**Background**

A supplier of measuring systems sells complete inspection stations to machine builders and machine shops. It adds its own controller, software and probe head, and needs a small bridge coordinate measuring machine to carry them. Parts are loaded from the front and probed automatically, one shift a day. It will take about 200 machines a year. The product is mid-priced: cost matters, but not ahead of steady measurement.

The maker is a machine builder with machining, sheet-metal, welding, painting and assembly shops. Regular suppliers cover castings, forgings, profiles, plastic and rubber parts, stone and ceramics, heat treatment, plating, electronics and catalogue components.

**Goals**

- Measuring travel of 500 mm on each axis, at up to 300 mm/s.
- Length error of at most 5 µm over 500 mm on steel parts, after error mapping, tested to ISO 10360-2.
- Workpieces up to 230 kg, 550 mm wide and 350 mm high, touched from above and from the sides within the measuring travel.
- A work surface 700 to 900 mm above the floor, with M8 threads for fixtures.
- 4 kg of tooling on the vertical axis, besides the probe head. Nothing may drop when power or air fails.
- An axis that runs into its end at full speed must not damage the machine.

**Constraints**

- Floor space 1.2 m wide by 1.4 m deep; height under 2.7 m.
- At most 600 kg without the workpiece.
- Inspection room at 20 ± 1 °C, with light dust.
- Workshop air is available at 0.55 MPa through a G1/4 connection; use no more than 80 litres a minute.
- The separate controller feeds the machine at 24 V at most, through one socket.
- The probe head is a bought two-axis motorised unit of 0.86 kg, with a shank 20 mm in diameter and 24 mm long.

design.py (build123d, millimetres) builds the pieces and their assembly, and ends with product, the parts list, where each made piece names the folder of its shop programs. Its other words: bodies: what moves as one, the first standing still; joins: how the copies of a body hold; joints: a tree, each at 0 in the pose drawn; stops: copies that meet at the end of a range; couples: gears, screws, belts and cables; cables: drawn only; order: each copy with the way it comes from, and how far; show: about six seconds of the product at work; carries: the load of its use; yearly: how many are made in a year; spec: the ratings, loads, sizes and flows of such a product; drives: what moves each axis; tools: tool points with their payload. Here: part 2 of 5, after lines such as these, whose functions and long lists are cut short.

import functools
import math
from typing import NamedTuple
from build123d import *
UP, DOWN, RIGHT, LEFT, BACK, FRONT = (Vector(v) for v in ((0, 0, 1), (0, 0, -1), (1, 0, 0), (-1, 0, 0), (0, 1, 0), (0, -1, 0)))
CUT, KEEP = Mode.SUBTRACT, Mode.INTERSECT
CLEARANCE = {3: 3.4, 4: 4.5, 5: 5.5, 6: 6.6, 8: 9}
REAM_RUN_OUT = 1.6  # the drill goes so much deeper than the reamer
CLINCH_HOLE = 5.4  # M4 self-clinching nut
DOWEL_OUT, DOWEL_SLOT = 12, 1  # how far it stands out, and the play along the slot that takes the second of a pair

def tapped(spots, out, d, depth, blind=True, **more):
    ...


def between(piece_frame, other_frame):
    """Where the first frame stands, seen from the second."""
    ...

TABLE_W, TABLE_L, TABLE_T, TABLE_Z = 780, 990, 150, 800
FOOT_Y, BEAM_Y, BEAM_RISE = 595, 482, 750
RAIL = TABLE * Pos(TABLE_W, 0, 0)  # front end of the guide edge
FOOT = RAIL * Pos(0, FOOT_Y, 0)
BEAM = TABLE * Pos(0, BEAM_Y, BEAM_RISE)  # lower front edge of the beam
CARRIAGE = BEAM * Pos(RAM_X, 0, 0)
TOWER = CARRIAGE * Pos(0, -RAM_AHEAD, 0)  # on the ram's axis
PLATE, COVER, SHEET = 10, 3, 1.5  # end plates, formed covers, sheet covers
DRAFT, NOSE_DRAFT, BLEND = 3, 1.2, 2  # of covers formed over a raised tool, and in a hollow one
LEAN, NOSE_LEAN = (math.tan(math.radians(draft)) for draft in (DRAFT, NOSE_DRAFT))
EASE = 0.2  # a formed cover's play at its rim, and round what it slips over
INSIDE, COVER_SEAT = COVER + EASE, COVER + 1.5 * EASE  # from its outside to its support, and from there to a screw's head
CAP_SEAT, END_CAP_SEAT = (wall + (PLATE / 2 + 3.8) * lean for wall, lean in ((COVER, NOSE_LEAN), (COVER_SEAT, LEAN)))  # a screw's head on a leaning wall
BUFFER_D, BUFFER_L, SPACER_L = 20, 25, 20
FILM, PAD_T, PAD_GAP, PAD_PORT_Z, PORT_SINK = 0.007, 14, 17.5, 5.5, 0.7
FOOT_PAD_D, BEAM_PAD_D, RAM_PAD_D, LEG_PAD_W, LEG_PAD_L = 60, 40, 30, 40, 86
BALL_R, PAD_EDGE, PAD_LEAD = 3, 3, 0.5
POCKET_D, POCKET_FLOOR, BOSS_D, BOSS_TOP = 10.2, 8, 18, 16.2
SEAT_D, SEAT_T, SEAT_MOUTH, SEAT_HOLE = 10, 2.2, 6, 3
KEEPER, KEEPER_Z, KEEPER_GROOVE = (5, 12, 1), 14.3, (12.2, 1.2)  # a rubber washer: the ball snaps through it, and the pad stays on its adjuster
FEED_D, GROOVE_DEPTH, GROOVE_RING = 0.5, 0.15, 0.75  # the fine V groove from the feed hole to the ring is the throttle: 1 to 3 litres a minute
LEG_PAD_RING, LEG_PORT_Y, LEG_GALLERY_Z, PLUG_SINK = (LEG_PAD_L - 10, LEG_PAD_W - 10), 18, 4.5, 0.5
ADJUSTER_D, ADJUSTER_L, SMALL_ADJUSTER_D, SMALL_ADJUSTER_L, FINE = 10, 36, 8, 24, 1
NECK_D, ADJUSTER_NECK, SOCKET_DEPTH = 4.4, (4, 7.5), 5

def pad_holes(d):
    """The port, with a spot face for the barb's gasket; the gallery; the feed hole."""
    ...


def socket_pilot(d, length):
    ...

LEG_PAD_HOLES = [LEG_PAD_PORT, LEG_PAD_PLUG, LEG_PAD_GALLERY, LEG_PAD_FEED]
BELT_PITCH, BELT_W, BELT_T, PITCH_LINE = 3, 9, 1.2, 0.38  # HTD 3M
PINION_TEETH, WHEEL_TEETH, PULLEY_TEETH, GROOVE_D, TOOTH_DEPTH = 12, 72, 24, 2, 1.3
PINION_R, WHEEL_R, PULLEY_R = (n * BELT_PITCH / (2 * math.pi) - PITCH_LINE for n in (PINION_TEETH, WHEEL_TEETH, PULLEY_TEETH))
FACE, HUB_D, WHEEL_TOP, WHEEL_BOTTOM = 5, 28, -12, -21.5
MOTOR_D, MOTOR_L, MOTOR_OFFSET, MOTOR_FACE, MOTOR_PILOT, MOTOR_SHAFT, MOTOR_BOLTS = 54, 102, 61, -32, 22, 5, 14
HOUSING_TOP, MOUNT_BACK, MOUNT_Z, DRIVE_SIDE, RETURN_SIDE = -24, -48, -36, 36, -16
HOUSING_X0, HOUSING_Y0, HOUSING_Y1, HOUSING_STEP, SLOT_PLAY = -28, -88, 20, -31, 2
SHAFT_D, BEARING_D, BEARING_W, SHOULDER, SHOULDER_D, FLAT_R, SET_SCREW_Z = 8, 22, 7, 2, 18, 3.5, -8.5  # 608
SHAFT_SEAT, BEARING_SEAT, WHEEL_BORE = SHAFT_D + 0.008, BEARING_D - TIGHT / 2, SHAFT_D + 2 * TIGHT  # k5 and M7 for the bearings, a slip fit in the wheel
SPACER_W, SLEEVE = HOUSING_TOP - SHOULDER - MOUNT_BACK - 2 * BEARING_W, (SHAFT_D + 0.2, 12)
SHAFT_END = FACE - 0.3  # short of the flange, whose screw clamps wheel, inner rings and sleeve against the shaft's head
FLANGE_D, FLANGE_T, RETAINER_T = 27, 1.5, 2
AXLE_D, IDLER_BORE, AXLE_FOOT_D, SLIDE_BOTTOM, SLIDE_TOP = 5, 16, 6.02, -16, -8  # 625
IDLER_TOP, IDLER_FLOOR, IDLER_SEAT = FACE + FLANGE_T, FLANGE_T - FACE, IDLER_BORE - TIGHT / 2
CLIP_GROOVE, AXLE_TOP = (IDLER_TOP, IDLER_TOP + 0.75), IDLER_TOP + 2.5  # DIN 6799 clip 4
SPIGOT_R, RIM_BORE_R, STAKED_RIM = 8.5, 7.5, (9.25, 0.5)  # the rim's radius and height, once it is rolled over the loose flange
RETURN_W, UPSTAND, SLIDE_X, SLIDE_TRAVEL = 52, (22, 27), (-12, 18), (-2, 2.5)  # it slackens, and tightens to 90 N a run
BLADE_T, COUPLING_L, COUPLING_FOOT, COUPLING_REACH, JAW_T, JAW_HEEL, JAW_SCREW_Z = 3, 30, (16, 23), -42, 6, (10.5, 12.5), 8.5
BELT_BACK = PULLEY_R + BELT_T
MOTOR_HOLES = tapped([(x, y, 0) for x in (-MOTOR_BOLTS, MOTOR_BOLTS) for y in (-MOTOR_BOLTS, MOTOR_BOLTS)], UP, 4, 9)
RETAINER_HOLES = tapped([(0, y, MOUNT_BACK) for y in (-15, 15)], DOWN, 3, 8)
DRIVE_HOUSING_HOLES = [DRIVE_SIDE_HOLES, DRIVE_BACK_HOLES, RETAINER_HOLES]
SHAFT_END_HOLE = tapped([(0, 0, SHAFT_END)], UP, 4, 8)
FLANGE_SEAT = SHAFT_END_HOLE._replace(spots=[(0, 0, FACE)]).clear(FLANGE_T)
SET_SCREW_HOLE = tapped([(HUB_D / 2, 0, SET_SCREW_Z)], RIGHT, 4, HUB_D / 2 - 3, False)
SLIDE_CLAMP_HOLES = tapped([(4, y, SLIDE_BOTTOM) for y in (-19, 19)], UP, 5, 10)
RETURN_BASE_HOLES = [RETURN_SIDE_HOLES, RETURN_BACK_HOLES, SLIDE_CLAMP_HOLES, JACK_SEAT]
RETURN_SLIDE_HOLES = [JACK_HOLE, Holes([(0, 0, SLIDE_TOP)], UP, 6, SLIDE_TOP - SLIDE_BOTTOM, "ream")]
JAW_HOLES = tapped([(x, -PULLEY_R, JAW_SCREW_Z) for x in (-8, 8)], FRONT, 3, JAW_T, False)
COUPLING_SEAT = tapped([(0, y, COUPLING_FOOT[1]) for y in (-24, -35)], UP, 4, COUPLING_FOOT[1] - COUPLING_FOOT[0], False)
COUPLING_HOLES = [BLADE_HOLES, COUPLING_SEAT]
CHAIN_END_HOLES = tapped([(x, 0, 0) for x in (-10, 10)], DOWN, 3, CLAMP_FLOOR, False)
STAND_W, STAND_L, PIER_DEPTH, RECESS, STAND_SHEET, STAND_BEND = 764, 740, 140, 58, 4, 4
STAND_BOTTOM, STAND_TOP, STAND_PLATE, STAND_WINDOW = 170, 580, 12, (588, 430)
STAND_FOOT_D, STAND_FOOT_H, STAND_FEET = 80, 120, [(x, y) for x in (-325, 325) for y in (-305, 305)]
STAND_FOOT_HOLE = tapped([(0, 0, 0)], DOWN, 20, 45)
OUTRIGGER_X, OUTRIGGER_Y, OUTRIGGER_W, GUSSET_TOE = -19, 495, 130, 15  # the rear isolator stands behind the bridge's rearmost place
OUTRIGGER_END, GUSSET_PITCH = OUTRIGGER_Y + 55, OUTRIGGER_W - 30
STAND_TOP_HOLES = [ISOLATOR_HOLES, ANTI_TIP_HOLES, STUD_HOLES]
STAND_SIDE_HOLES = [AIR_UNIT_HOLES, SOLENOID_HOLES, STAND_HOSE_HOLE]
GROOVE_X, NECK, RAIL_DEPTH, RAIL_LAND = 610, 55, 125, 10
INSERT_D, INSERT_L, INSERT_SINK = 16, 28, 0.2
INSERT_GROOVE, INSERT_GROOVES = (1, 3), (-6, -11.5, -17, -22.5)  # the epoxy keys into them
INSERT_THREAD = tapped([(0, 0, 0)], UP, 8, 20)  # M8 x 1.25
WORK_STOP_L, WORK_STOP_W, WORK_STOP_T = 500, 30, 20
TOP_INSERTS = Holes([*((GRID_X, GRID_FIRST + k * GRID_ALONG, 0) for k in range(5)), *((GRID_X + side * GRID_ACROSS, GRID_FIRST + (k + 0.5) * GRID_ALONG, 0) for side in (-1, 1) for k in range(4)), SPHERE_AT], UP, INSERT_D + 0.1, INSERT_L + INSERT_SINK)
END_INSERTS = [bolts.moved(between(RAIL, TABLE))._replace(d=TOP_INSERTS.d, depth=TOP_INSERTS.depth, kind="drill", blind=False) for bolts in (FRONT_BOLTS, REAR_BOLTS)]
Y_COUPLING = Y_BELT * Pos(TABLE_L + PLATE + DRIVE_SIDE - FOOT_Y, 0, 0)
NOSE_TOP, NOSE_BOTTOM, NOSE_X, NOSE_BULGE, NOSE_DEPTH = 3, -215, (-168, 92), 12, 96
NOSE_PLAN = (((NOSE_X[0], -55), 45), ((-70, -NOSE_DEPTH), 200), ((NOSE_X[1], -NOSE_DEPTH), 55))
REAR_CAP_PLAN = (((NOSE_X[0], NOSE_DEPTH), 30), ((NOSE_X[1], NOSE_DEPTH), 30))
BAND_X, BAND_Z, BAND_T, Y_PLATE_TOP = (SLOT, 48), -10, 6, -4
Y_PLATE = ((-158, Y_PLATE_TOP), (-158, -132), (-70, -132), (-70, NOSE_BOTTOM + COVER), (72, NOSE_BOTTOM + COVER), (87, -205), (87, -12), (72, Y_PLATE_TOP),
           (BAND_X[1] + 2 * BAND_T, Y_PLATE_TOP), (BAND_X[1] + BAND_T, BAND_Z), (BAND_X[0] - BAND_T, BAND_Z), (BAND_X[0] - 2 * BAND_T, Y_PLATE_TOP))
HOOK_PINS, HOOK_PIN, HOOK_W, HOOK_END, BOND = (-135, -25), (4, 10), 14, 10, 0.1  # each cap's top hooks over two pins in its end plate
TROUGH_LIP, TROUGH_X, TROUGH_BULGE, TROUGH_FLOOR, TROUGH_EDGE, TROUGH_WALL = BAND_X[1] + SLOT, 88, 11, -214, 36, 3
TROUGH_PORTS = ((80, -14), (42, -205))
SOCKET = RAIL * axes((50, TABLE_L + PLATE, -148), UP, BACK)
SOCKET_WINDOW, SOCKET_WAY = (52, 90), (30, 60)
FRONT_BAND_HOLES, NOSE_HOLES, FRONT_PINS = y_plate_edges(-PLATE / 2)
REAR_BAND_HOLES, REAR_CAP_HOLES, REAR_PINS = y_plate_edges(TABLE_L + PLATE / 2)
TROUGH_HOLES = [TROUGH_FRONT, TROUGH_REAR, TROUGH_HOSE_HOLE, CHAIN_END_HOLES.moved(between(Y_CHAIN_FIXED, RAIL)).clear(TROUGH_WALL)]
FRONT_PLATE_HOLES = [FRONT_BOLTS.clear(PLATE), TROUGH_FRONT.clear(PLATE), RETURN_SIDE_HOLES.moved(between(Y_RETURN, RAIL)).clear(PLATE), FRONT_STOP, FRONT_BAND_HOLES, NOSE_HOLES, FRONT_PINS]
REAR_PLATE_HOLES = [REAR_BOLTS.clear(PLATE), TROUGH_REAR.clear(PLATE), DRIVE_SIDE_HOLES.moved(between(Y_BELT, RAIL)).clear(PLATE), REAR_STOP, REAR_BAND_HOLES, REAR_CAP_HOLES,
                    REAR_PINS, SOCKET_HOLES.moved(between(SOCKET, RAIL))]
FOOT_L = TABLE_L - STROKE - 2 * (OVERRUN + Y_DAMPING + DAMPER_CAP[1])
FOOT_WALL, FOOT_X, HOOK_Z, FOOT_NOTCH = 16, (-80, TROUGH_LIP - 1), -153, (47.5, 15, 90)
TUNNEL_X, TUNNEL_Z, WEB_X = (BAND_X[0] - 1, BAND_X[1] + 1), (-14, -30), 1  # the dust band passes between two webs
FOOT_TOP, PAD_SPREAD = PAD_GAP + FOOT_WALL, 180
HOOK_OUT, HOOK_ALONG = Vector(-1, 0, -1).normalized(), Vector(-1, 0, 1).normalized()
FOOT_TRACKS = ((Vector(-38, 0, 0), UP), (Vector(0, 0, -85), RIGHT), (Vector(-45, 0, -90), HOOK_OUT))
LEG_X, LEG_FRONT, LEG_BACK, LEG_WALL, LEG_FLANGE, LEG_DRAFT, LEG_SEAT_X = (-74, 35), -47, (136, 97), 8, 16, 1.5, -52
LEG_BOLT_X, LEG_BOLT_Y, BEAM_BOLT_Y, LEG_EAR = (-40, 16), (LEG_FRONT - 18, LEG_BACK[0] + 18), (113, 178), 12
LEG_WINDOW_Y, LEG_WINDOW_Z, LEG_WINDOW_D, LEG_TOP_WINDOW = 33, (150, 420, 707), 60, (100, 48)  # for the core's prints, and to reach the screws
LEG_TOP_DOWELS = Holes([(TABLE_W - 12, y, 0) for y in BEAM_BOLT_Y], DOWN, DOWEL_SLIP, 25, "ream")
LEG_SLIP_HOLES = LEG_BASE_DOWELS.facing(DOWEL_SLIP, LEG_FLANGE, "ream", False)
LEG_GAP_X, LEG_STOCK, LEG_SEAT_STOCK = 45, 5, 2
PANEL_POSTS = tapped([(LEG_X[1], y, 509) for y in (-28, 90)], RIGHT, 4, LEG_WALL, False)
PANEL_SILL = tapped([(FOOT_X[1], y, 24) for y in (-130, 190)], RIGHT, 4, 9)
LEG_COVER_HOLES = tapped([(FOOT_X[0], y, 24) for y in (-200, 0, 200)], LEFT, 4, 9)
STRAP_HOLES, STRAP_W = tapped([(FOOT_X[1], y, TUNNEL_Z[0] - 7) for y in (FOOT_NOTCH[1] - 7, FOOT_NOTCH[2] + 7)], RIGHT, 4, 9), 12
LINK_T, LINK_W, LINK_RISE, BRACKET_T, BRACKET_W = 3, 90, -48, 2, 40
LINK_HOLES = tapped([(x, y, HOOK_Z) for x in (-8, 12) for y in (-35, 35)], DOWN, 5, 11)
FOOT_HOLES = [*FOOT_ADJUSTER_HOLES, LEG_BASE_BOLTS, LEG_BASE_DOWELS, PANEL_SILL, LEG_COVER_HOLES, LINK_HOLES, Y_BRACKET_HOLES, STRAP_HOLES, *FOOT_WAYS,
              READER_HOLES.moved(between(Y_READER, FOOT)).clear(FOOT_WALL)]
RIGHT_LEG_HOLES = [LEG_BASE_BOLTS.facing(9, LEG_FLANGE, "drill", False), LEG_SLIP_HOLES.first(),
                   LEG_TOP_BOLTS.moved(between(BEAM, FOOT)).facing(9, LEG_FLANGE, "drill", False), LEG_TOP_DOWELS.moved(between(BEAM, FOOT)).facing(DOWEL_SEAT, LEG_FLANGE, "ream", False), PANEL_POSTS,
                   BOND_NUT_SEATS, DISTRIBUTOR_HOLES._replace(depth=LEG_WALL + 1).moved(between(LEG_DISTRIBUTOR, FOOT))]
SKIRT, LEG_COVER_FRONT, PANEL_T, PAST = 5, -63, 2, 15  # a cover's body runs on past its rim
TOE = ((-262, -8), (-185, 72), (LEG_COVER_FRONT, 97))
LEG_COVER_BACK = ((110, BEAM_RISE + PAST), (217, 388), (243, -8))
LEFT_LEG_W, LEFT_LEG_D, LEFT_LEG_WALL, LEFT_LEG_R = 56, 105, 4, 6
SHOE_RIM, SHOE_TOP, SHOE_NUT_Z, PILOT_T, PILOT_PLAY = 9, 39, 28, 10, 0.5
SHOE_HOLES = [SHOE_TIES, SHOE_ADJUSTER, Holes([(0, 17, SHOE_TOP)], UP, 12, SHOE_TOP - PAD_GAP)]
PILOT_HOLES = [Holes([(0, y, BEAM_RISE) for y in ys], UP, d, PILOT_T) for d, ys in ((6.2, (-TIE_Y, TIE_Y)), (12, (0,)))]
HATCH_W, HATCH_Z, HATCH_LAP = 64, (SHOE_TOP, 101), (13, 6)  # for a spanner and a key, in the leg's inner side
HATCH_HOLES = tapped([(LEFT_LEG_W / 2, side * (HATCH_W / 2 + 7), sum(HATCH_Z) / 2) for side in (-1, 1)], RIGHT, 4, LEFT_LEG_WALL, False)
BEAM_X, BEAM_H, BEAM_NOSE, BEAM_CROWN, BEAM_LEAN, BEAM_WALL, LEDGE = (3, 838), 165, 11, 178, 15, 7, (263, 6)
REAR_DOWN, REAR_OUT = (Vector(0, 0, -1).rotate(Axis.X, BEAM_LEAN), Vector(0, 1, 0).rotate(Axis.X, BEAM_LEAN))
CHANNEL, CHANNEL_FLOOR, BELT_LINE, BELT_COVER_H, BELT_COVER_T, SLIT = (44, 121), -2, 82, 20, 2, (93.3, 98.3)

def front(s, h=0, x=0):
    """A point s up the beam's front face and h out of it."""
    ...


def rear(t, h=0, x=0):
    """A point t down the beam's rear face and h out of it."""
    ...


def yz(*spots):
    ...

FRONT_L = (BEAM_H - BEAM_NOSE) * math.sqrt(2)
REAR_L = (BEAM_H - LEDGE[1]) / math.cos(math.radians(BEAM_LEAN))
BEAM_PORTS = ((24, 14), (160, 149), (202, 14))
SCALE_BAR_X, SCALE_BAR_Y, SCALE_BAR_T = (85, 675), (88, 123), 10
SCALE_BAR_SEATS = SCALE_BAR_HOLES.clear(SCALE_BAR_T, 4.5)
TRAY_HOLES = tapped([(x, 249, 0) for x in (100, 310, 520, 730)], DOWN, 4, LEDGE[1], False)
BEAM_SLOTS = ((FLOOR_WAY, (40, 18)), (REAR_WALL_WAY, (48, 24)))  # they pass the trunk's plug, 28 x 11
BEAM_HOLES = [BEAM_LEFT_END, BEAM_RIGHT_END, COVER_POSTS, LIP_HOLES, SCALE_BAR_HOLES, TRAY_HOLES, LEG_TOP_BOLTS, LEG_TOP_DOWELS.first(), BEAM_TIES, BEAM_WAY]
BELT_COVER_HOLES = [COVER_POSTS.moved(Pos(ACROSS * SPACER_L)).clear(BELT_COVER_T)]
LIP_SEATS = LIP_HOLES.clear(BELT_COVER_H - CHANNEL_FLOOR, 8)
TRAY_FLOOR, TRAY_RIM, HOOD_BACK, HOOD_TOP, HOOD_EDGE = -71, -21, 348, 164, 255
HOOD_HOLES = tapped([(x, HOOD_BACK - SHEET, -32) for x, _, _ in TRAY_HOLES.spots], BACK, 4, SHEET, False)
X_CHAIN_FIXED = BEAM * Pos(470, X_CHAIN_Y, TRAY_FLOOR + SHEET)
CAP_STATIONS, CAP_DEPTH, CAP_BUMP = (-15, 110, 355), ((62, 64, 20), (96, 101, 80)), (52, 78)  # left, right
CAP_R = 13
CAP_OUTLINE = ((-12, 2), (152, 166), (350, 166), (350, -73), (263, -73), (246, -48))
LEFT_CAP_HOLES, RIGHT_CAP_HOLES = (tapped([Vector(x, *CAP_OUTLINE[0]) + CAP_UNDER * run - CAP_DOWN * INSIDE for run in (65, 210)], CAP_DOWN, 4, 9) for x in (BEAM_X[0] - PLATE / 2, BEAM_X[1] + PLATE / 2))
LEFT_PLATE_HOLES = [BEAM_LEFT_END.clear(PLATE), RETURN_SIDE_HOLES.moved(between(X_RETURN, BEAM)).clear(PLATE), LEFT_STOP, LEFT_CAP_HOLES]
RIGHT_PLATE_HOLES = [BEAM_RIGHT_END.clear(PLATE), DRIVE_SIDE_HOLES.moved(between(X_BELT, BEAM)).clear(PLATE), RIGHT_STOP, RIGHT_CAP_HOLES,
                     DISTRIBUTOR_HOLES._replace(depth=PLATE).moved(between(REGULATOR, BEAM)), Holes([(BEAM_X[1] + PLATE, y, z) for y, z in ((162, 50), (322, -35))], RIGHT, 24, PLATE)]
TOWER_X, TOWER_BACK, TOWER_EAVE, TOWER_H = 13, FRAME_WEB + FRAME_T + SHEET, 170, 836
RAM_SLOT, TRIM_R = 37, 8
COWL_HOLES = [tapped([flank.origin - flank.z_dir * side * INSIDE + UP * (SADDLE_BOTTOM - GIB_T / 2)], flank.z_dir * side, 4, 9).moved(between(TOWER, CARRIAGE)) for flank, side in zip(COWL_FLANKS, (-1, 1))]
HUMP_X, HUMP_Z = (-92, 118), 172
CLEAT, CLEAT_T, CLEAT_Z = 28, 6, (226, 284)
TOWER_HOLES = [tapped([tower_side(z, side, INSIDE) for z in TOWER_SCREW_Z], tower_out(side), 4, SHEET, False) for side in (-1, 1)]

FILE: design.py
CLEAT_SIDE_HOLES = tapped([(0, 16, z) for z in (-17, 17)], LEFT, 4, CLEAT_T, False)
CLEAT_BACK_HOLES = tapped([(17, 0, z) for z in (-17, 17)], FRONT, 4, CLEAT_T, False)
HUMP_FLANKS = [Pos(x, 0, sum(CLEAT_Z) / 2) * Rot(0, -side * DRAFT, 0) for x, side in zip(HUMP_X, (-1, 1))]
CLEATS = [TOWER * flank * Rot(0, turn, 0) * Pos(INSIDE, TOWER_BACK, 0) for flank, turn in zip(HUMP_FLANKS, (0, 180))]
TOWER_COVER_HOLES = [*(holes.clear(COVER_SEAT) for holes in TOWER_HOLES), *(holes.moved(between(CARRIAGE, TOWER)).clear(COVER_SEAT) for holes in COWL_HOLES)]
HUMP_HOLES = [CLEAT_SIDE_HOLES.moved(between(cleat, TOWER)).clear(COVER_SEAT) for cleat in CLEATS]


# ---------------------------------------------------------------- features
def hole_cutter(d, depth, pitch, blind, sink):
    r, core = d / 2, (d - pitch) / 2
    mouth = [(0, sink[1]), (sink[0] / 2, sink[1]), (sink[0] / 2, 0), (r, 0)] if sink else [(0, 0.3), (r, 0.3)]
    run_out = [(r, -depth), (core, -depth), (core, -depth - 3 * pitch)] if pitch else [(r, -depth)]
    end = [*run_out, (0, run_out[-1][1] - core * math.tan(math.radians(31)))] if blind else [(r, -depth - 0.3), (0, -depth - 0.3)]
    with BuildPart() as cutter:
        turned(*mouth, *end)
    return cutter.part


def drill(*patterns):
    for holes in patterns:
        depth = holes.depth + REAM_RUN_OUT * (holes.kind == "ream" and holes.blind)
        cutter = hole_cutter(holes.d, depth, holes.pitch if holes.kind == "tap" else 0, holes.blind, holes.sink)
        with Locations(*holes.seats()):
            add(cutter, mode=CUT)


def outline(plane, corners, radius=0, inset=0):
    """A polygon with one radius, or one for each corner."""
    radii = radius if isinstance(radius, (list, tuple)) else [radius] * len(corners)
    area = sum(a[0] * b[1] - b[0] * a[1] for a, b in zip(corners, [*corners[1:], corners[0]]))
    with BuildSketch(plane) as sketch:
        Polygon(*(corners if area > 0 else corners[::-1]), align=None)
        for r in sorted(set(radii) - {0}):
            fillet([sketch.vertices().sort_by_distance((*corner, 0))[0] for corner, own in zip(corners, radii) if own == r], r)
        if inset:
            offset(amount=-inset)
    return sketch.sketch


def folded(plane, corners, thick, radius):
    """The section of a bent sheet, along its middle line."""
    with BuildSketch(plane) as sketch:
        with BuildLine():
            FilletPolyline(*corners, radius=radius + thick / 2)
        trace(line_width=thick)
    return sketch.sketch


def turned(*profile, mode=Mode.ADD):
    revolve(outline(Plane.XZ, profile), Axis.Z, mode=mode)


def block(x, y, z, mode=Mode.ADD):
    with Locations((min(x), min(y), min(z))):
        Box(abs(x[1] - x[0]), abs(y[1] - y[0]), abs(z[1] - z[0]), align=Align.MIN, mode=mode)


def rod(d, length, start=(0, 0, 0), toward=UP, mode=Mode.ADD):
    with Locations(Plane(Vector(start), z_dir=toward).location):
        Cylinder(d / 2, length, align=(Align.CENTER, Align.CENTER, Align.MIN), mode=mode)


def hexagon(flats, z0, z1, mode=Mode.ADD):
    with BuildSketch(Plane.XY.offset(z0)) as sketch:
        RegularPolygon(flats / 2, 6, major_radius=False)
    extrude(sketch.sketch, z1 - z0, mode=mode)


def belt_teeth(radius, teeth, z0, z1):
    with BuildSketch(Plane.XY.offset(z0)) as grooves:
        with PolarLocations(radius - TOOTH_DEPTH + GROOVE_D, teeth):
            SlotCenterToCenter(GROOVE_D, GROOVE_D)
    extrude(grooves.sketch, z1 - z0, mode=CUT)


def at_x(x):
    return Plane.YZ.offset(x)


def at_y(y):
    return Plane.XZ.offset(-y)


def span(width, middle=0):
    return middle - width / 2, middle + width / 2


def rectangle(x, y):
    return [(x[0], y[0]), (x[1], y[0]), (x[1], y[1]), (x[0], y[1])]


def window(plane, size, radius):
    with BuildSketch(plane) as sketch:
        RectangleRounded(*size, radius)
    return sketch.sketch


def dowel_slot(pair):
    """It takes the second dowel of a pair, and points at the first."""
    first, second = map(Vector, pair.spots)
    with BuildSketch(Plane(second, second - first, pair.out)) as slot:
        SlotCenterToCenter(DOWEL_SLOT, pair.d)
    return slot.sketch


def creases(part):
    """The hollow, sharp edges where two shapes run into each other."""
    def hollow(edge):
        a, b = ([face.normal_at(edge @ 0.5) for face in part.faces() if edge in face.edges()] * 2)[:2]
        return a.dot(b) < 0.995 and part.is_inside(edge @ 0.5 + (a - b).normalized() * 0.3)

    return part.edges().filter_by(hollow)


def crowned(sections, axis, wall, radius, open_sides):
    """A loft between two flat ends, whose edges are rounded except where the cover is open."""
    with BuildPart() as body:
        loft(sections)
        if wall:
            for face in (body.faces().sort_by(axis)[0], body.faces().sort_by(axis)[-1]):
                split(bisect_by=Plane(face.center(), z_dir=face.normal_at()).offset(-wall), keep=Keep.BOTTOM)
        ends = body.faces().sort_by(axis)
        fillet([edge for face in (ends[0], ends[-1]) for edge in face.edges() if not open_sides(edge.center())], radius - wall)
    return body.part


# ---------------------------------------------------------------- stand
def stand_plate(outrigger):
    w, l, waist, bay = STAND_W / 2, STAND_L / 2, STAND_W / 2 - RECESS, STAND_L / 2 - PIER_DEPTH
    half, radii = [(w, -l), (w, -bay), (waist, -bay), (waist, bay), (w, bay), (w, l)], [2 * STAND_BEND, 2, 2 * STAND_BEND, 2 * STAND_BEND, 2, 2 * STAND_BEND]
    left, right = span(OUTRIGGER_W, OUTRIGGER_X)
    tongue = [(right, l), (right, OUTRIGGER_END), (left, OUTRIGGER_END), (left, l)] if outrigger else []
    with BuildSketch() as plate:
        add(outline(Plane.XY, half + tongue + [(-x, -y) for x, y in half], radii + [10] * len(tongue) + radii))
        RectangleRounded(*STAND_WINDOW, 20, mode=CUT)
    return plate.sketch


def make_stand_top():
    with BuildPart() as top:
        extrude(stand_plate(outrigger=True).moved(Pos(0, 0, STAND_TOP)), STAND_PLATE, dir=DOWN)
        drill(*STAND_TOP_HOLES)
    return top.part


def make_stand_bottom():
    with BuildPart() as bottom:
        extrude(stand_plate(outrigger=False).moved(Pos(0, 0, STAND_BOTTOM)), STAND_PLATE, dir=UP)
    return bottom.part


def make_stand_pier():
    x, y = (STAND_W - STAND_SHEET) / 2, (STAND_L - STAND_SHEET) / 2
    edge = STAND_L / 2 - PIER_DEPTH
    with BuildPart() as pier:
        extrude(folded(Plane.XY.offset(STAND_BOTTOM + STAND_PLATE), [(-x, -edge), (-x, -y), (x, -y), (x, -edge)], STAND_SHEET, STAND_BEND), STAND_TOP - STAND_BOTTOM - 2 * STAND_PLATE, dir=UP)
    return pier.part


def make_stand_side():
    x, y, edge = STAND_W / 2 - RECESS - STAND_SHEET / 2, STAND_L / 2 - PIER_DEPTH + STAND_SHEET / 2, STAND_W / 2 - STAND_SHEET
    with BuildPart() as side:
        extrude(folded(Plane.XY.offset(STAND_BOTTOM + STAND_PLATE), [(edge, -y), (x, -y), (x, y), (edge, y)], STAND_SHEET, STAND_BEND), STAND_TOP - STAND_BOTTOM - 2 * STAND_PLATE, dir=UP)
        drill(*STAND_SIDE_HOLES)
    return side.part


def make_stand_gusset():
    """It props the outrigger on the edge of the bottom plate."""
    wall, under, end = STAND_L / 2, STAND_TOP - STAND_PLATE, OUTRIGGER_END - 10
    corners = [(wall, STAND_BOTTOM), (wall + GUSSET_TOE, STAND_BOTTOM), (end, under - GUSSET_TOE), (end, under), (wall, under)]
    with BuildPart() as gusset:
        extrude(outline(Plane.YZ, corners, [0, 3, 3, 0, 0]), STAND_SHEET / 2, both=True)
    return gusset.part


def make_stand_foot():
    with BuildPart() as foot:
        rod(STAND_FOOT_D, STAND_FOOT_H)
        chamfer(foot.edges().sort_by(Axis.Z)[0], 2)
        drill(STAND_FOOT_HOLE)
    return foot.part


# ---------------------------------------------------------------- table and Y housing
def make_granite_table():
    """Black granite, cut and lapped at a stone works; the guide is a dovetail under its right edge."""
    hook = TABLE_W - RAIL_LAND
    section = [(0, 0), (0, -TABLE_T), (GROOVE_X, -TABLE_T), (GROOVE_X, -NECK), (hook - RAIL_DEPTH + NECK, -NECK), (hook, -RAIL_DEPTH), (TABLE_W, -RAIL_DEPTH), (TABLE_W, 0)]
    with BuildPart() as table:
        extrude(outline(Plane.XZ, section), TABLE_L, dir=BACK)
        lead_in = table.faces().sort_by(Axis.Y)[0].edges().filter_by(lambda e: e.center().X > hook - RAIL_DEPTH + NECK and e.center().Z < -1)
        chamfer(table.faces().sort_by(Axis.Z)[-1].edges() + lead_in, 1)
        drill(TOP_INSERTS, *END_INSERTS)
    return table.part


def make_table_insert():
    r = INSERT_D / 2
    with BuildPart() as insert:
        turned((0, 0), (r - 0.3, 0), (r, -0.3), (r, 1 - INSERT_L), (r - 1, -INSERT_L), (0, -INSERT_L))
        for z in INSERT_GROOVES:
            turned(*rectangle((r - INSERT_GROOVE[0], r), span(INSERT_GROOVE[1], z)), mode=CUT)
        drill(INSERT_THREAD)
    return insert.part


def make_work_stop():
    """A bar on the table that keeps heavy work where it can't tip the stone."""
    with BuildPart() as stop:
        block(span(WORK_STOP_L), span(WORK_STOP_W), (0, WORK_STOP_T))
        chamfer(stop.faces().sort_by(Axis.Z)[-1].edges(), 1)
    return stop.part


def y_plate(y, holes):
    with BuildPart() as plate:
        extrude(outline(at_y(y), Y_PLATE, 5), PLATE, dir=BACK)
        drill(*holes)
    return plate.part


def make_front_plate():
    return y_plate(-PLATE, FRONT_PLATE_HOLES)


def make_rear_plate():
    with BuildPart() as plate:
        add(y_plate(TABLE_L, REAR_PLATE_HOLES))
        extrude(window(Plane(between(SOCKET, RAIL)), SOCKET_WAY[::-1], 5), PLATE, dir=FRONT, mode=CUT)
    return plate.part


def make_y_side_cover():
    """An extrusion whose floor carries the cable chain."""
    with BuildPart() as cover:
        with BuildSketch(Plane.XZ) as section:
            for wall, mode in ((0, Mode.ADD), (TROUGH_WALL, CUT)):
                top, floor, x = -wall, TROUGH_FLOOR + wall, TROUGH_X - wall
                with BuildLine():
                    Polyline((x, top), (TROUGH_EDGE, top), (TROUGH_EDGE, floor), (x, floor))
                    ThreePointArc((x, floor), (x + TROUGH_BULGE, TROUGH_FLOOR / 2), (x, top))
                make_face(mode=mode)
            Polygon(*rectangle((TROUGH_EDGE, TROUGH_LIP), (-TROUGH_WALL, 0)), align=None, mode=CUT)
            with Locations(*TROUGH_PORTS):
                Circle(5.5)
            upper, lower = TROUGH_PORTS
            Polygon(*rectangle((upper[0], TROUGH_X + 0.5), span(5, upper[1])), align=None)
            Polygon(*rectangle(span(5, lower[0]), (TROUGH_FLOOR, lower[1])), align=None)
            fillet(section.vertices().filter_by(lambda v: abs(v.X - TROUGH_X) < 0.01), 4)
        extrude(amount=TABLE_L, dir=BACK)
        drill(*TROUGH_HOLES)
    return cover.part


BAND_SEATS = [holes.clear(BAND_T) for holes in (FRONT_BAND_HOLES, REAR_BAND_HOLES)]


def make_dust_band():
    """A flat bar, too stiff for a finger to push aside."""
    with BuildPart() as band:
        block(BAND_X, (-PLATE, TABLE_L + PLATE), (BAND_Z, BAND_Z + BAND_T))
        drill(*BAND_SEATS)
    return band.part


@functools.cache
def y_cap_body(plan, mouth, wall=0):
    inward = math.copysign(1, mouth)
    corners = [(NOSE_X[0] - abs(mouth) * NOSE_LEAN, mouth), *((x + (x in NOSE_X) * math.copysign(y * NOSE_LEAN, -x), y) for (x, y), _ in plan), (NOSE_X[1] + abs(mouth) * NOSE_LEAN, mouth)]
    radii = [0, *(r for _, r in plan), 0]
    sections = []
    for z, bulge, tilt in ((NOSE_BOTTOM, 0, -NOSE_DRAFT), ((NOSE_BOTTOM + NOSE_TOP) / 2, NOSE_BULGE, 0), (NOSE_TOP, 0, NOSE_DRAFT)):
        with BuildSketch(Pos(0, -inward * PLATE, z) * Rot(inward * tilt, 0, 0) * Pos(0, inward * PLATE, 0)) as section:
            add(outline(Plane.XY, corners, radii))
            if bulge != wall:
                offset(amount=bulge - wall, kind=Kind.INTERSECTION)
        sections.append(section.sketch)
    return crowned(sections, Axis.Z, wall, 9, lambda p: p.Y / mouth > 0.6)


def nose_body(wall=0):
    return y_cap_body(NOSE_PLAN, 25, wall)


def rear_cap_body(wall=0):
    return y_cap_body(REAR_CAP_PLAN, -25, wall)


def make_nose():
    with BuildPart() as nose:
        add(nose_body())
        add(nose_body(COVER), mode=CUT)
        split(bisect_by=at_y(-EASE))
        drill(NOSE_HOLES.clear(CAP_SEAT))
    return nose.part


REAR_CAP = RAIL * Pos(0, TABLE_L, 0)
REAR_CAP_SEATS = REAR_CAP_HOLES.moved(between(RAIL, REAR_CAP)).clear(CAP_SEAT)


def socket_window():
    at = between(SOCKET, REAR_CAP).position
    return outline(at_y(NOSE_DEPTH / 2), rectangle(span(SOCKET_WINDOW[0], at.X), span(SOCKET_WINDOW[1], at.Z)), TRIM_R)


def make_rear_cap():
    with BuildPart() as cap:
        add(rear_cap_body())
        add(rear_cap_body(COVER), mode=CUT)
        split(bisect_by=at_y(EASE), keep=Keep.BOTTOM)
        extrude(socket_window(), NOSE_DEPTH, dir=BACK, mode=CUT)
        drill(REAR_CAP_SEATS)
    return cap.part


def make_cap_hook():
    """A strip that is cemented under a cap's top. The cap is hung on its pins, swung in, and screwed from below."""
    pitch, back = HOOK_PINS[1] - HOOK_PINS[0], PLATE / 2 - 2 * EASE
    with BuildPart() as hook:
        with BuildSketch():
            add(outline(Plane.XY, rectangle(span(pitch + 2 * HOOK_END), (back - HOOK_W, back)), 2))
            with GridLocations(pitch, 0, 2, 1):
                SlotCenterToCenter(1, HOOK_PIN[0] + 2 * EASE, mode=CUT)
        extrude(amount=-COVER)
    return hook.part


# ---------------------------------------------------------------- air bearings
def scribe(*lines):
    """Right-angled V grooves in the bearing face."""
    for line in lines:
        vee = outline(Plane(line @ 0, x_dir=UP, z_dir=line % 0), [(GROOVE_DEPTH, 0), (-GROOVE_DEPTH, 2 * GROOVE_DEPTH), (-GROOVE_DEPTH, -2 * GROOVE_DEPTH)])
        sweep(vee, line, mode=CUT)


def pad_grooves(d):
    r = GROOVE_RING * d / 2
    return Wire.make_circle(r), Edge.make_line((0, -r), (0, r))


def leg_pad_grooves():
    with BuildSketch() as ring:
        SlotOverall(*LEG_PAD_RING, rotation=90)
    return ring.wire(), Edge.make_line(*((x, 0) for x in span(LEG_PAD_RING[1])))


def ball_pocket():
    """For the seat and its springs, with a groove for the keeper."""
    rod(POCKET_D, BOSS_TOP - POCKET_FLOOR, (0, 0, POCKET_FLOOR), mode=CUT)
    rod(*KEEPER_GROOVE, (0, 0, KEEPER_Z), mode=CUT)


def round_pad(d):
    r = d / 2
    with BuildPart() as pad:
        turned((0, 0), (r - PAD_LEAD, 0), (r, PAD_LEAD), (r, PAD_T - PAD_EDGE), (r - PAD_EDGE, PAD_T), (BOSS_D / 2, PAD_T), (BOSS_D / 2, BOSS_TOP), (0, BOSS_TOP))
        ball_pocket()
        drill(*pad_holes(d))
        scribe(*pad_grooves(d))
    return pad.part


def make_foot_pad():
    return round_pad(FOOT_PAD_D)


def make_beam_pad():
    return round_pad(BEAM_PAD_D)


def make_ram_pad():
    return round_pad(RAM_PAD_D)


def leg_pad_plan():
    return window(Plane.XY, (LEG_PAD_W, LEG_PAD_L), 6)


def make_leg_pad():
    with BuildPart() as pad:
        extrude(leg_pad_plan(), PAD_T)
        chamfer(pad.faces().sort_by(Axis.Z)[0].edges(), PAD_LEAD)
        rod(BOSS_D, BOSS_TOP)
        ball_pocket()
        drill(*LEG_PAD_HOLES)
        scribe(*leg_pad_grooves())
    return pad.part


def make_pad_seat():
    """A hardened right-angled cone for the adjuster's ball."""
    with BuildPart() as seat:
        turned((SEAT_HOLE / 2, 0), (SEAT_D / 2, 0), (SEAT_D / 2, SEAT_T), (SEAT_MOUTH / 2, SEAT_T), (SEAT_HOLE / 2, SEAT_T - (SEAT_MOUTH - SEAT_HOLE) / 2))
    return seat.part


def adjuster(d, length):
    """A fine-threaded screw with a hardened ball end, on which its pad tilts, and a neck for the keeper."""
    neck = ADJUSTER_NECK[1]
    with BuildPart() as screw:
        with BuildSketch(Plane.XZ):
            with BuildLine():
                RadiusArc((0, 0), (BALL_R, BALL_R), -BALL_R)
                Polyline((BALL_R, BALL_R), (BALL_R, neck), (d / 2, neck + d / 2 - BALL_R), (d / 2, length - 0.7), (d / 2 - 0.7, length), (0, length), (0, 0))
            make_face()
        revolve(axis=Axis.Z)
        turned(*rectangle((NECK_D / 2, d / 2), ADJUSTER_NECK), mode=CUT)
        hexagon(d / 2, length - SOCKET_DEPTH, length, CUT)
        drill(socket_pilot(d, length))
    return screw.part


def make_adjuster():
    return adjuster(ADJUSTER_D, ADJUSTER_L)


def make_small_adjuster():
    return adjuster(SMALL_ADJUSTER_D, SMALL_ADJUSTER_L)


# ---------------------------------------------------------------- belt drive
def make_drive_housing():
    seat = HOUSING_TOP - SHOULDER
    with BuildPart() as housing:
        extrude(outline(Plane.XY.offset(MOUNT_BACK), rectangle((HOUSING_X0, DRIVE_SIDE), (HOUSING_Y0, HOUSING_Y1)), 3), HOUSING_TOP - MOUNT_BACK)
        block((HOUSING_X0, DRIVE_SIDE), (HOUSING_Y0, HOUSING_STEP), (MOUNT_BACK, MOTOR_FACE), CUT)
        turned((0, HOUSING_TOP), (SHOULDER_D / 2, HOUSING_TOP), (SHOULDER_D / 2, seat), (BEARING_SEAT / 2, seat), (BEARING_SEAT / 2, MOUNT_BACK + 0.5), (BEARING_SEAT / 2 + 0.5, MOUNT_BACK), (0, MOUNT_BACK), mode=CUT)
        with BuildSketch(Plane.XY.offset(MOTOR_FACE)):  # the motor slides to tension the short belt
            with Locations((0, -MOTOR_OFFSET)):
                SlotCenterToCenter(SLOT_PLAY, MOTOR_PILOT + 0.2, rotation=90)
                with Locations(*MOTOR_HOLES.spots):
                    SlotCenterToCenter(SLOT_PLAY, CLEARANCE[4], rotation=90)
        extrude(amount=HOUSING_TOP - MOTOR_FACE, mode=CUT)
        drill(*DRIVE_HOUSING_HOLES)
    return housing.part


def make_drive_shaft():
    r = SHAFT_SEAT / 2
    with BuildPart() as shaft:
        turned((0, MOUNT_BACK - 3), (r + 1.5, MOUNT_BACK - 3), (r + 1.5, MOUNT_BACK), (r, MOUNT_BACK), (r, SHAFT_END - 0.4), (r - 0.4, SHAFT_END), (0, SHAFT_END))
        block((FLAT_R, r), span(SHAFT_D), span(6, SET_SCREW_Z), CUT)
        drill(SHAFT_END_HOLE)
    return shaft.part


def make_drive_wheel():
    """The reduction wheel and the long belt's pulley, in one piece."""
    r, boss = WHEEL_BORE / 2, HOUSING_TOP - SHOULDER
    with BuildPart() as wheel:
        turned((r + 0.3, boss), (r + 2, boss), (r + 2, WHEEL_BOTTOM), (WHEEL_R, WHEEL_BOTTOM), (WHEEL_R, WHEEL_TOP), (HUB_D / 2, WHEEL_TOP), (HUB_D / 2, -FACE), (PULLEY_R, -FACE), (PULLEY_R, FACE), (r, FACE), (r, boss + 0.3))
        belt_teeth(WHEEL_R, WHEEL_TEETH, WHEEL_BOTTOM, WHEEL_TOP)
        belt_teeth(PULLEY_R, PULLEY_TEETH, -FACE, FACE)
        drill(SET_SCREW_HOLE)
    return wheel.part


def make_belt_flange():
    with BuildPart() as flange:
        rod(FLANGE_D, FLANGE_T, (0, 0, FACE))
        drill(FLANGE_SEAT)
    return flange.part


def make_bearing_spacer():
    with BuildPart() as spacer:
        turned(*rectangle((SHOULDER_D / 2, BEARING_D / 2 - 0.1), (0, SPACER_W)))
    return spacer.part


def make_shaft_sleeve():
    with BuildPart() as sleeve:
        turned(*rectangle([d / 2 for d in SLEEVE], (0, SPACER_W)))
    return sleeve.part


def make_bearing_retainer():
    with BuildPart() as retainer:
        with BuildSketch(Plane.XY.offset(MOUNT_BACK)):
            SlotOverall(2 * HOUSING_Y1, BEARING_D + 4, rotation=90)
            Circle(SHOULDER_D / 2, mode=CUT)
        extrude(amount=-RETAINER_T)
        drill(RETAINER_HOLES.clear(RETAINER_T))
    return retainer.part


def make_return_base():
    with BuildPart() as base:
        extrude(outline(Plane.XY.offset(MOUNT_BACK), rectangle((RETURN_SIDE, UPSTAND[1]), span(RETURN_W)), 2), SLIDE_TOP - MOUNT_BACK)
        block((RETURN_SIDE, UPSTAND[0]), span(RETURN_W), (SLIDE_BOTTOM, SLIDE_TOP), CUT)
        drill(*RETURN_BASE_HOLES)
    return base.part


def make_return_slide():
    with BuildPart() as slide:
        with BuildSketch(Plane.XY.offset(SLIDE_BOTTOM)):
            add(outline(Plane.XY, rectangle(SLIDE_X, span(RETURN_W - 2)), 3))
            with Locations(*((x - sum(SLIDE_TRAVEL) / 2, y) for x, y, _ in SLIDE_CLAMP_HOLES.spots)):
                SlotCenterToCenter(SLIDE_TRAVEL[1] - SLIDE_TRAVEL[0], CLEARANCE[5], mode=CUT)
        extrude(amount=SLIDE_TOP - SLIDE_BOTTOM)
        drill(*RETURN_SLIDE_HOLES)
    return slide.part


def make_return_axle():
    """Its foot is knurled, and pressed into the slide up to the collar."""
    r, foot = AXLE_D / 2, AXLE_FOOT_D / 2
    with BuildPart() as axle:
        turned((0, SLIDE_BOTTOM + 0.5), (foot - 0.3, SLIDE_BOTTOM + 0.5), (foot, SLIDE_BOTTOM + 1.3), (foot, SLIDE_TOP), (4, SLIDE_TOP), (4, IDLER_FLOOR), (r, IDLER_FLOOR), (r, AXLE_TOP - 0.3), (r - 0.3, AXLE_TOP), (0, AXLE_TOP))
        turned(*rectangle((2, r), CLIP_GROOVE), mode=CUT)
    return axle.part


def return_pulley(rim_r, rim_h):
    r, under = IDLER_SEAT / 2, -IDLER_TOP
    with BuildPart() as pulley:
        turned((r - 1.5, under), (RIM_BORE_R, under), (RIM_BORE_R, under - rim_h), (rim_r, under - rim_h), (rim_r, under), *[(SPIGOT_R, under)] * (rim_r > SPIGOT_R), (SPIGOT_R, -FACE), (PULLEY_R, -FACE), (PULLEY_R, FACE),
               (FLANGE_D / 2, FACE), (FLANGE_D / 2, IDLER_TOP), (r + 0.3, IDLER_TOP), (r, IDLER_TOP - 0.3), (r, IDLER_FLOOR), (r - 1.5, IDLER_FLOOR))
        belt_teeth(PULLEY_R, PULLEY_TEETH, -FACE, FACE)
    return pulley.part


def make_return_pulley():
    return return_pulley(*STAKED_RIM)


def make_return_flange():
    with BuildPart() as flange:
        turned(*rectangle((SPIGOT_R + 0.1, FLANGE_D / 2), (-IDLER_TOP, -FACE)))
    return flange.part


def make_belt_coupling():
    """It ties the slide to one run of the belt. On the beam its blade passes the slit in the belt cover."""
    blade = -BELT_BACK - BLADE_T
    section = [(-BELT_BACK, -FACE), (-BELT_BACK, COUPLING_FOOT[1]), (COUPLING_REACH, COUPLING_FOOT[1]), (COUPLING_REACH, COUPLING_FOOT[0]), (blade, COUPLING_FOOT[0]), (blade, -FACE)]
    with BuildPart() as coupling:
        extrude(outline(Plane.YZ, section, 0.6), COUPLING_L / 2, both=True)
        drill(*COUPLING_HOLES)
    return coupling.part


def make_belt_jaw():
    with BuildPart() as jaw:
        block(span(COUPLING_L), (-PULLEY_R, JAW_T - PULLEY_R), (-FACE, JAW_HEEL[1]))
        block(span(COUPLING_L), (-BELT_BACK, -PULLEY_R), JAW_HEEL)
        with BuildSketch(Plane.XY.offset(-FACE)):
            with Locations((0, -PULLEY_R)), GridLocations(BELT_PITCH, 0, COUPLING_L // BELT_PITCH - 1, 1):
                Circle(GROOVE_D / 2)
        extrude(amount=2 * FACE, mode=CUT)
        with Locations((0, -PULLEY_R, FACE)), GridLocations(BELT_PITCH, 0, COUPLING_L // BELT_PITCH - 1, 1):
            Sphere(GROOVE_D / 2, rotation=(0, 0, -90), mode=CUT)
        drill(JAW_HOLES)
    return jaw.part


# ---------------------------------------------------------------- bridge
def foot_notch():
    return outline(Plane.XY.offset(TUNNEL_Z[1]), rectangle((FOOT_NOTCH[0], FOOT_X[1] + 12), FOOT_NOTCH[1:]), 8.5)

def make_foot():
    """An extrusion that hooks round the dovetail."""
    track = FOOT_TRACKS[2][0]
    tip = [track + HOOK_ALONG * 26 + HOOK_OUT * gap for gap in (PAD_GAP, FOOT_TOP)]
    heel = [p.X + p.Z - z for p, z in zip(tip, (HOOK_Z + FOOT_WALL, HOOK_Z))]
    section = [(FOOT_X[0], PAD_GAP), (FOOT_X[0], FOOT_TOP), (FOOT_X[1], FOOT_TOP), (FOOT_X[1], TUNNEL_Z[1]), (FOOT_TOP, TUNNEL_Z[1]), (FOOT_TOP, HOOK_Z), (heel[1], HOOK_Z), (tip[1].X, tip[1].Z), (tip[0].X, tip[0].Z),
               (heel[0], HOOK_Z + FOOT_WALL), (PAD_GAP, HOOK_Z + FOOT_WALL), (PAD_GAP, TUNNEL_Z[1]), (WEB_X, TUNNEL_Z[1]), (WEB_X, PAD_GAP)]
    with BuildPart() as foot:
        extrude(outline(Plane.XZ, section, 2), FOOT_L / 2, both=True)
        extrude(outline(Plane.XZ, rectangle(TUNNEL_X, (TUNNEL_Z[0], PAD_GAP)), 2), FOOT_L / 2, both=True, mode=CUT)
        extrude(foot_notch(), FOOT_TOP - TUNNEL_Z[1], mode=CUT)
        drill(*FOOT_HOLES)
    return foot.part


def make_cable_strap():
    """It closes the foot's notch, and the leads are tied to it."""
    (_, y0, z), (_, y1, _) = STRAP_HOLES.spots
    with BuildPart() as strap:
        extrude(window(Plane((FOOT_X[1], (y0 + y1) / 2, z), BACK, RIGHT), (y1 - y0 + STRAP_W, STRAP_W), 3), SHEET)
        drill(STRAP_HOLES.clear(SHEET))
    return strap.part


def leg_back(z):
    return LEG_BACK[0] + (LEG_BACK[1] - LEG_BACK[0]) * (z - FOOT_TOP) / (BEAM_RISE - FOOT_TOP)


def leg_block():
    """The outside as it is cast, with an ear for the bolts at each end of its base."""
    base, ear, top = FOOT_TOP - LEG_STOCK, FOOT_TOP + LEG_FLANGE + LEG_STOCK, BEAM_RISE + LEG_STOCK
    toe, heel = LEG_BOLT_Y[0] - LEG_EAR, LEG_BOLT_Y[1] + LEG_EAR
    rim = outline(at_x(LEG_X[1]), [(toe, base), (heel, base), (heel, ear), (leg_back(ear), ear), (leg_back(top), top), (LEG_FRONT, top), (LEG_FRONT, ear), (toe, ear)], [4, 4, 5, 6, 8, 8, 6, 5])
    with BuildPart() as solid:
        extrude(rim, LEG_X[1] - LEG_X[0], dir=LEFT, taper=LEG_DRAFT)
    return solid.part


def leg_windows():
    sizes = [(LEG_WINDOW_D, LEG_WINDOW_D)] * 2 + [LEG_TOP_WINDOW]
    return [window(Plane((LEG_X[1], LEG_WINDOW_Y, z), BACK, RIGHT), size, 20) for z, size in zip(LEG_WINDOW_Z, sizes)]


def leg_hollow():
    z0, z1 = FOOT_TOP + LEG_FLANGE - LEG_STOCK, BEAM_RISE - LEG_FLANGE - LEG_SEAT_STOCK
    mouth = outline(at_x(LEG_X[1] - LEG_WALL), [(LEG_FRONT + LEG_WALL, z0), (leg_back(z0) - LEG_WALL, z0), (leg_back(z1) - LEG_WALL, z1), (LEG_FRONT + LEG_WALL, z1)], 10)
    with BuildPart() as hollow:
        extrude(mouth, LEG_X[1] - LEG_X[0] - 2 * LEG_WALL, dir=LEFT, taper=LEG_DRAFT)
        fillet([edge for face in hollow.faces().filter_by(Axis.X) for edge in face.edges()], 4)
        for opening in leg_windows():
            extrude(opening, LEG_WALL + 4, dir=LEFT)
    return hollow.part


def leg_seats():
    """The strips that are milled under the bolts' heads: from y, to y, the cutter's height."""
    top, ear = [y + BEAM_Y - FOOT_Y for y in BEAM_BOLT_Y], FOOT_TOP + LEG_FLANGE + 10
    return (LEG_BOLT_Y[0] - LEG_EAR, LEG_BOLT_Y[0] + 7, ear), (LEG_BOLT_Y[1] + LEG_EAR, LEG_BOLT_Y[1] - 7, ear), (top[0] - 7, top[1] + 7, BEAM_RISE - LEG_FLANGE - 10)


def make_right_leg():
    """A closed box, since it alone holds the beam square. The mould parts at its outer wall."""
    with BuildPart() as leg:
        add(leg_block())
        add(leg_hollow(), mode=CUT)
        block(LEG_X, span(FOOT_L), (FOOT_TOP, BEAM_RISE), KEEP)
        with BuildSketch(at_x(LEG_SEAT_X)):
            for y0, y1, z in leg_seats():
                with Locations(((y0 + y1) / 2, z)):
                    SlotCenterToCenter(abs(y1 - y0), 20)
        extrude(amount=LEG_X[1] - LEG_SEAT_X, mode=CUT)
        extrude(dowel_slot(LEG_SLIP_HOLES), -DOWEL_OUT - 1, mode=CUT)
        drill(*RIGHT_LEG_HOLES)
    return leg.part


def leg_cover_outline(plane, wall=0):
    with BuildSketch(plane) as sketch:
        with BuildLine():
            ThreePointArc(*TOE)
            Polyline(TOE[2], (LEG_COVER_FRONT, LEG_COVER_BACK[0][1]), LEG_COVER_BACK[0])
            ThreePointArc(*LEG_COVER_BACK)
            Line(LEG_COVER_BACK[2], TOE[0])
        make_face()
        fillet(sketch.vertices().sort_by_distance((*TOE[2], 0))[0], 4)
        if wall:
            offset(amount=-wall)
    return sketch.sketch


@functools.cache
def leg_cover_body(wall=0):
    with BuildPart() as body:
        extrude(leg_cover_outline(at_x(FOOT_X[1] + PAST), wall), FOOT_X[1] + PAST - FOOT_X[0] + INSIDE - wall, dir=LEFT, taper=DRAFT)
        fillet(body.faces().sort_by(Axis.X)[0].edges().filter_by(lambda e: SKIRT < e.center().Z < BEAM_RISE), 7 - wall)
    return body.part


def make_leg_cover():
    with BuildPart() as cover:
        add(leg_cover_body())
        add(leg_cover_body(COVER), mode=CUT)
        block((FOOT_X[0] - 10, FOOT_X[1] - EASE), span(600), (SKIRT, BEAM_RISE - 1), KEEP)
        drill(LEG_COVER_HOLES.clear(INSIDE))
    return cover.part


PANEL_SEATS = [PANEL_SILL.clear(PANEL_T), PANEL_POSTS.moved(Pos(SPACER_L, 0, 0)).clear(PANEL_T)]


def make_leg_panel():
    with BuildPart() as panel:
        extrude(leg_cover_outline(at_x(FOOT_X[1]), PAST * LEAN), PANEL_T, dir=RIGHT)
        block(span(200), span(600), (SKIRT, BEAM_RISE - 1), KEEP)
        extrude(outline(at_x(FOOT_X[1]), [(y + BEAM_Y - FOOT_Y, z + BEAM_RISE - 3) for y, z in CAP_OUTLINE]), PANEL_T, dir=RIGHT, mode=CUT)
        drill(*PANEL_SEATS)
    return panel.part


def hatch(lap=(0, 0)):
    return window(Plane((LEFT_LEG_W / 2, 0, sum(HATCH_Z) / 2), BACK, RIGHT), (HATCH_W + 2 * lap[0], HATCH_Z[1] - HATCH_Z[0] + 2 * lap[1]), 7)


def make_left_leg():
    with BuildPart() as leg:
        with BuildSketch(Plane.XY.offset(SHOE_RIM)):
            RectangleRounded(LEFT_LEG_W, LEFT_LEG_D, LEFT_LEG_R)
            offset(amount=-LEFT_LEG_WALL, mode=CUT)
        extrude(amount=BEAM_RISE - SHOE_RIM)
        extrude(hatch(), -LEFT_LEG_WALL, mode=CUT)
        drill(HATCH_HOLES)
    return leg.part


def make_leg_hatch():
    with BuildPart() as lid:
        extrude(hatch(HATCH_LAP), SHEET)
        drill(HATCH_HOLES.clear(SHEET))
    return lid.part


def leg_spigot(z):
    return window(Plane.XY.offset(z), [size - 2 * LEFT_LEG_WALL - PILOT_PLAY for size in (LEFT_LEG_W, LEFT_LEG_D)], 3)


def make_leg_pilot():
    """It is clamped under the beam on the tie rods, and locates the leg's top."""
    with BuildPart() as pilot:
        extrude(leg_spigot(BEAM_RISE), -PILOT_T)
        drill(*PILOT_HOLES)
    return pilot.part


def make_leg_shoe():
    with BuildPart() as shoe:
        with BuildSketch(Plane.XY.offset(SKIRT)):
            RectangleRounded(LEFT_LEG_W, LEFT_LEG_D, LEFT_LEG_R)
        extrude(amount=SHOE_RIM - SKIRT)
        extrude(leg_spigot(SHOE_RIM), SHOE_TOP - SHOE_RIM)
        with BuildSketch():
            RectangleRounded(LEG_PAD_W + 1, LEG_PAD_L + 1, 6.5)
        extrude(amount=PAD_GAP, mode=CUT)
        drill(*SHOE_HOLES)
    return shoe.part


def beam_section(plane, stock=0):
    """The triangular extrusion, with so much stock on its three guide faces."""
    heel = rear(REAR_L, stock)
    face = [front(-stock, stock), front(CHANNEL[0], stock), front(CHANNEL[0], CHANNEL_FLOOR), front(CHANNEL[1], CHANNEL_FLOOR), front(CHANNEL[1], stock), front(FRONT_L - stock, stock)]
    outer = [(0, -stock), (0, BEAM_NOSE + stock * math.sqrt(2)), *yz(*face[1:]), (BEAM_CROWN + stock / REAR_OUT.Y, BEAM_H), (heel.Y + (heel.Z - LEDGE[1]) * REAR_OUT.Z / REAR_OUT.Y, LEDGE[1]), LEDGE, (LEDGE[0], -stock)]
    h = CHANNEL_FLOOR - BEAM_WALL
    hollow = yz(front(BEAM_WALL, h), front(FRONT_L - 2 * BEAM_WALL, h), rear(2 * BEAM_WALL, -BEAM_WALL), rear(REAR_L - 3, -BEAM_WALL))
    with BuildSketch() as room:
        add(outline(Plane.XY, [(hollow[0][0], BEAM_WALL), *hollow[:3], (hollow[3][0], BEAM_WALL)]))
        add(outline(Plane.XY, yz(front(BELT_LINE - 4), front(BELT_LINE + 4), front(BELT_LINE + 4, -90), front(BELT_LINE - 4, -90))), mode=CUT)
        for y in BEAM_BOLT_Y:
            Polygon(*rectangle(span(22, y), (0, 24)), align=None, mode=CUT)
        for y, z in BEAM_PORTS:
            with Locations((y, z)):
                Rectangle(17, 17, mode=CUT)
    with BuildSketch(plane) as section:
        add(outline(Plane.XY, outer))
        add([face for face in room.faces() if face.area > 500], mode=CUT)
    return section.sketch


def make_beam():
    with BuildPart() as beam:
        extrude(beam_section(at_x(BEAM_X[0])), BEAM_X[1] - BEAM_X[0], dir=RIGHT)
        for slot in BEAM_SLOTS:
            extrude(window(*slot, 7), -BEAM_WALL - 0.5, mode=CUT)
        extrude(dowel_slot(LEG_TOP_DOWELS), -DOWEL_OUT - 1, mode=CUT)
        drill(*BEAM_HOLES)
    return beam.part


def beam_plate(x, holes):
    with BuildPart() as plate:
        extrude(outline(at_x(x), CAP_OUTLINE, CAP_R, INSIDE), PLATE, dir=RIGHT)
        block(span(2000), span(2000), (HOOD_TOP - 2, 200), CUT)
        block(span(2000), (HOOD_BACK - 2, 400), span(2000), CUT)
        extrude(outline(at_x(x), yz(front(-50, -COVER - 0.5), front(300, -COVER - 0.5), front(300), front(-50))), PLATE, dir=RIGHT, mode=CUT)
        drill(*holes)
    return plate.part


def make_left_plate():
    return beam_plate(BEAM_X[0] - PLATE, LEFT_PLATE_HOLES)


def make_right_plate():
    return beam_plate(BEAM_X[1], RIGHT_PLATE_HOLES)


@functools.cache
def end_cap_body(end, wall=0):
    """The cap at the beam's left (0) or right (1) end, with a bulge over the pulley."""
    out = (LEFT, RIGHT)[end]
    plane, inset = at_x(BEAM_X[end] - out.X * PAST), wall - (PAST + PLATE) * LEAN
    bulge = yz(front(CHANNEL[0], -20), front(CHANNEL[0], BELT_COVER_H + 0.5), front(CHANNEL[1], BELT_COVER_H + 0.5), front(CHANNEL[1], -20))
    crown = [(BEAM_X[end] + out.X * (depth - wall), y) for y, depth in zip(CAP_STATIONS, CAP_DEPTH[end])]
    with BuildPart() as body:
        extrude(outline(plane, CAP_OUTLINE, CAP_R, inset), max(CAP_DEPTH[end]) + 2 * PAST, dir=out, taper=DRAFT)
        with BuildSketch():
            with BuildLine():
                ThreePointArc(*crown)
                Polyline(crown[-1], (plane.origin.X - out.X, crown[-1][1]), (plane.origin.X - out.X, crown[0][1]), crown[0])
            make_face()
        extrude(amount=2 * BEAM_H, both=True, mode=KEEP)
        fillet(body.faces().filter_by(GeomType.CYLINDER).sort_by(SortBy.AREA)[-1].edges(), 7 - wall)
        with BuildPart():
            lump = extrude(outline(plane, bulge, [CAP_R, 17, CAP_R, CAP_R], inset), CAP_BUMP[end] + PAST - wall, dir=out, taper=DRAFT)
            fillet(lump.faces().sort_by(Axis((0, 0, 0), out))[-1].edges(), 7 - wall)
        fillet(creases(body.part), BLEND + wall)
    return body.part


def end_cap(end, holes):
    with BuildPart() as cap:
        add(end_cap_body(end))
        add(end_cap_body(end, COVER), mode=CUT)
        split(bisect_by=at_x(BEAM_X[end] + (-EASE, EASE)[end]), keep=(Keep.BOTTOM, Keep.TOP)[end])
        drill(holes.clear(END_CAP_SEAT))
    return cap.part


def make_left_cap():
    return end_cap(0, LEFT_CAP_HOLES)


def make_right_cap():
    return end_cap(1, RIGHT_CAP_HOLES)


def make_belt_cover():
    s, h, t = CHANNEL[0] + 0.5, BELT_COVER_H, BELT_COVER_T
    section = yz(front(s, CHANNEL_FLOOR), front(s, h), front(SLIT[0], h), front(SLIT[0], h - t), front(s + t, h - t), front(s + t, CHANNEL_FLOOR))
    with BuildPart() as cover:
        extrude(outline(at_x(BEAM_X[0] + 0.5), section, [0.5, 16, 0.5, 0.5, 16 - t, 0.5]), BEAM_X[1] - BEAM_X[0] - 1, dir=RIGHT)
        drill(*BELT_COVER_HOLES)
    return cover.part


def make_belt_lip():
    s, h, t = CHANNEL[1] - 0.5, BELT_COVER_H, BELT_COVER_T
    section = yz(front(s, CHANNEL_FLOOR), front(s, h), front(SLIT[1], h), front(SLIT[1], h - t), front(SLIT[1] + 5, h - t), front(SLIT[1] + 5, CHANNEL_FLOOR))
    with BuildPart() as lip:
        extrude(outline(at_x(BEAM_X[0] + 0.5), section, [0.5, 8, 0.5, 0.5, 0.5, 0.5]), BEAM_X[1] - BEAM_X[0] - 1, dir=RIGHT)
        drill(LIP_SEATS)
    return lip.part


def make_scale_bar():
    with BuildPart() as bar:
        block(SCALE_BAR_X, SCALE_BAR_Y, (-SCALE_BAR_T, 0))
        drill(SCALE_BAR_SEATS)
    return bar.part


TRAY_SEATS = [TRAY_HOLES.clear(SHEET), HOOD_HOLES._replace(d=CLINCH_HOLE, kind="drill"), CHAIN_END_HOLES.moved(between(X_CHAIN_FIXED, BEAM)).clear(SHEET)]


def make_cable_tray():
    m, wall = SHEET / 2, LEDGE[0] + 6
    line = [(LEDGE[0] - 24, -m), (wall, -m), (wall, TRAY_FLOOR + m), (HOOD_BACK - SHEET - m, TRAY_FLOOR + m), (HOOD_BACK - SHEET - m, TRAY_RIM)]
    with BuildPart() as tray:
        extrude(folded(at_x(BEAM_X[0] + 0.5), line, SHEET, SHEET), BEAM_X[1] - BEAM_X[0] - 1, dir=RIGHT)
        drill(*TRAY_SEATS)
    return tray.part


def make_beam_hood():
    m = SHEET / 2
    with BuildPart() as hood:
        extrude(folded(at_x(BEAM_X[0] + 0.5), [(HOOD_BACK - m, TRAY_RIM - 24), (HOOD_BACK - m, HOOD_TOP - m), (HOOD_EDGE, HOOD_TOP - m)], SHEET, SHEET), BEAM_X[1] - BEAM_X[0] - 1, dir=RIGHT)
        drill(HOOD_HOLES.clear(SHEET))
    return hood.part


LINK_SEATS = [LINK_HOLES.clear(LINK_T), COUPLING_SEAT.moved(between(Y_COUPLING, FOOT)).clear(LINK_T)]
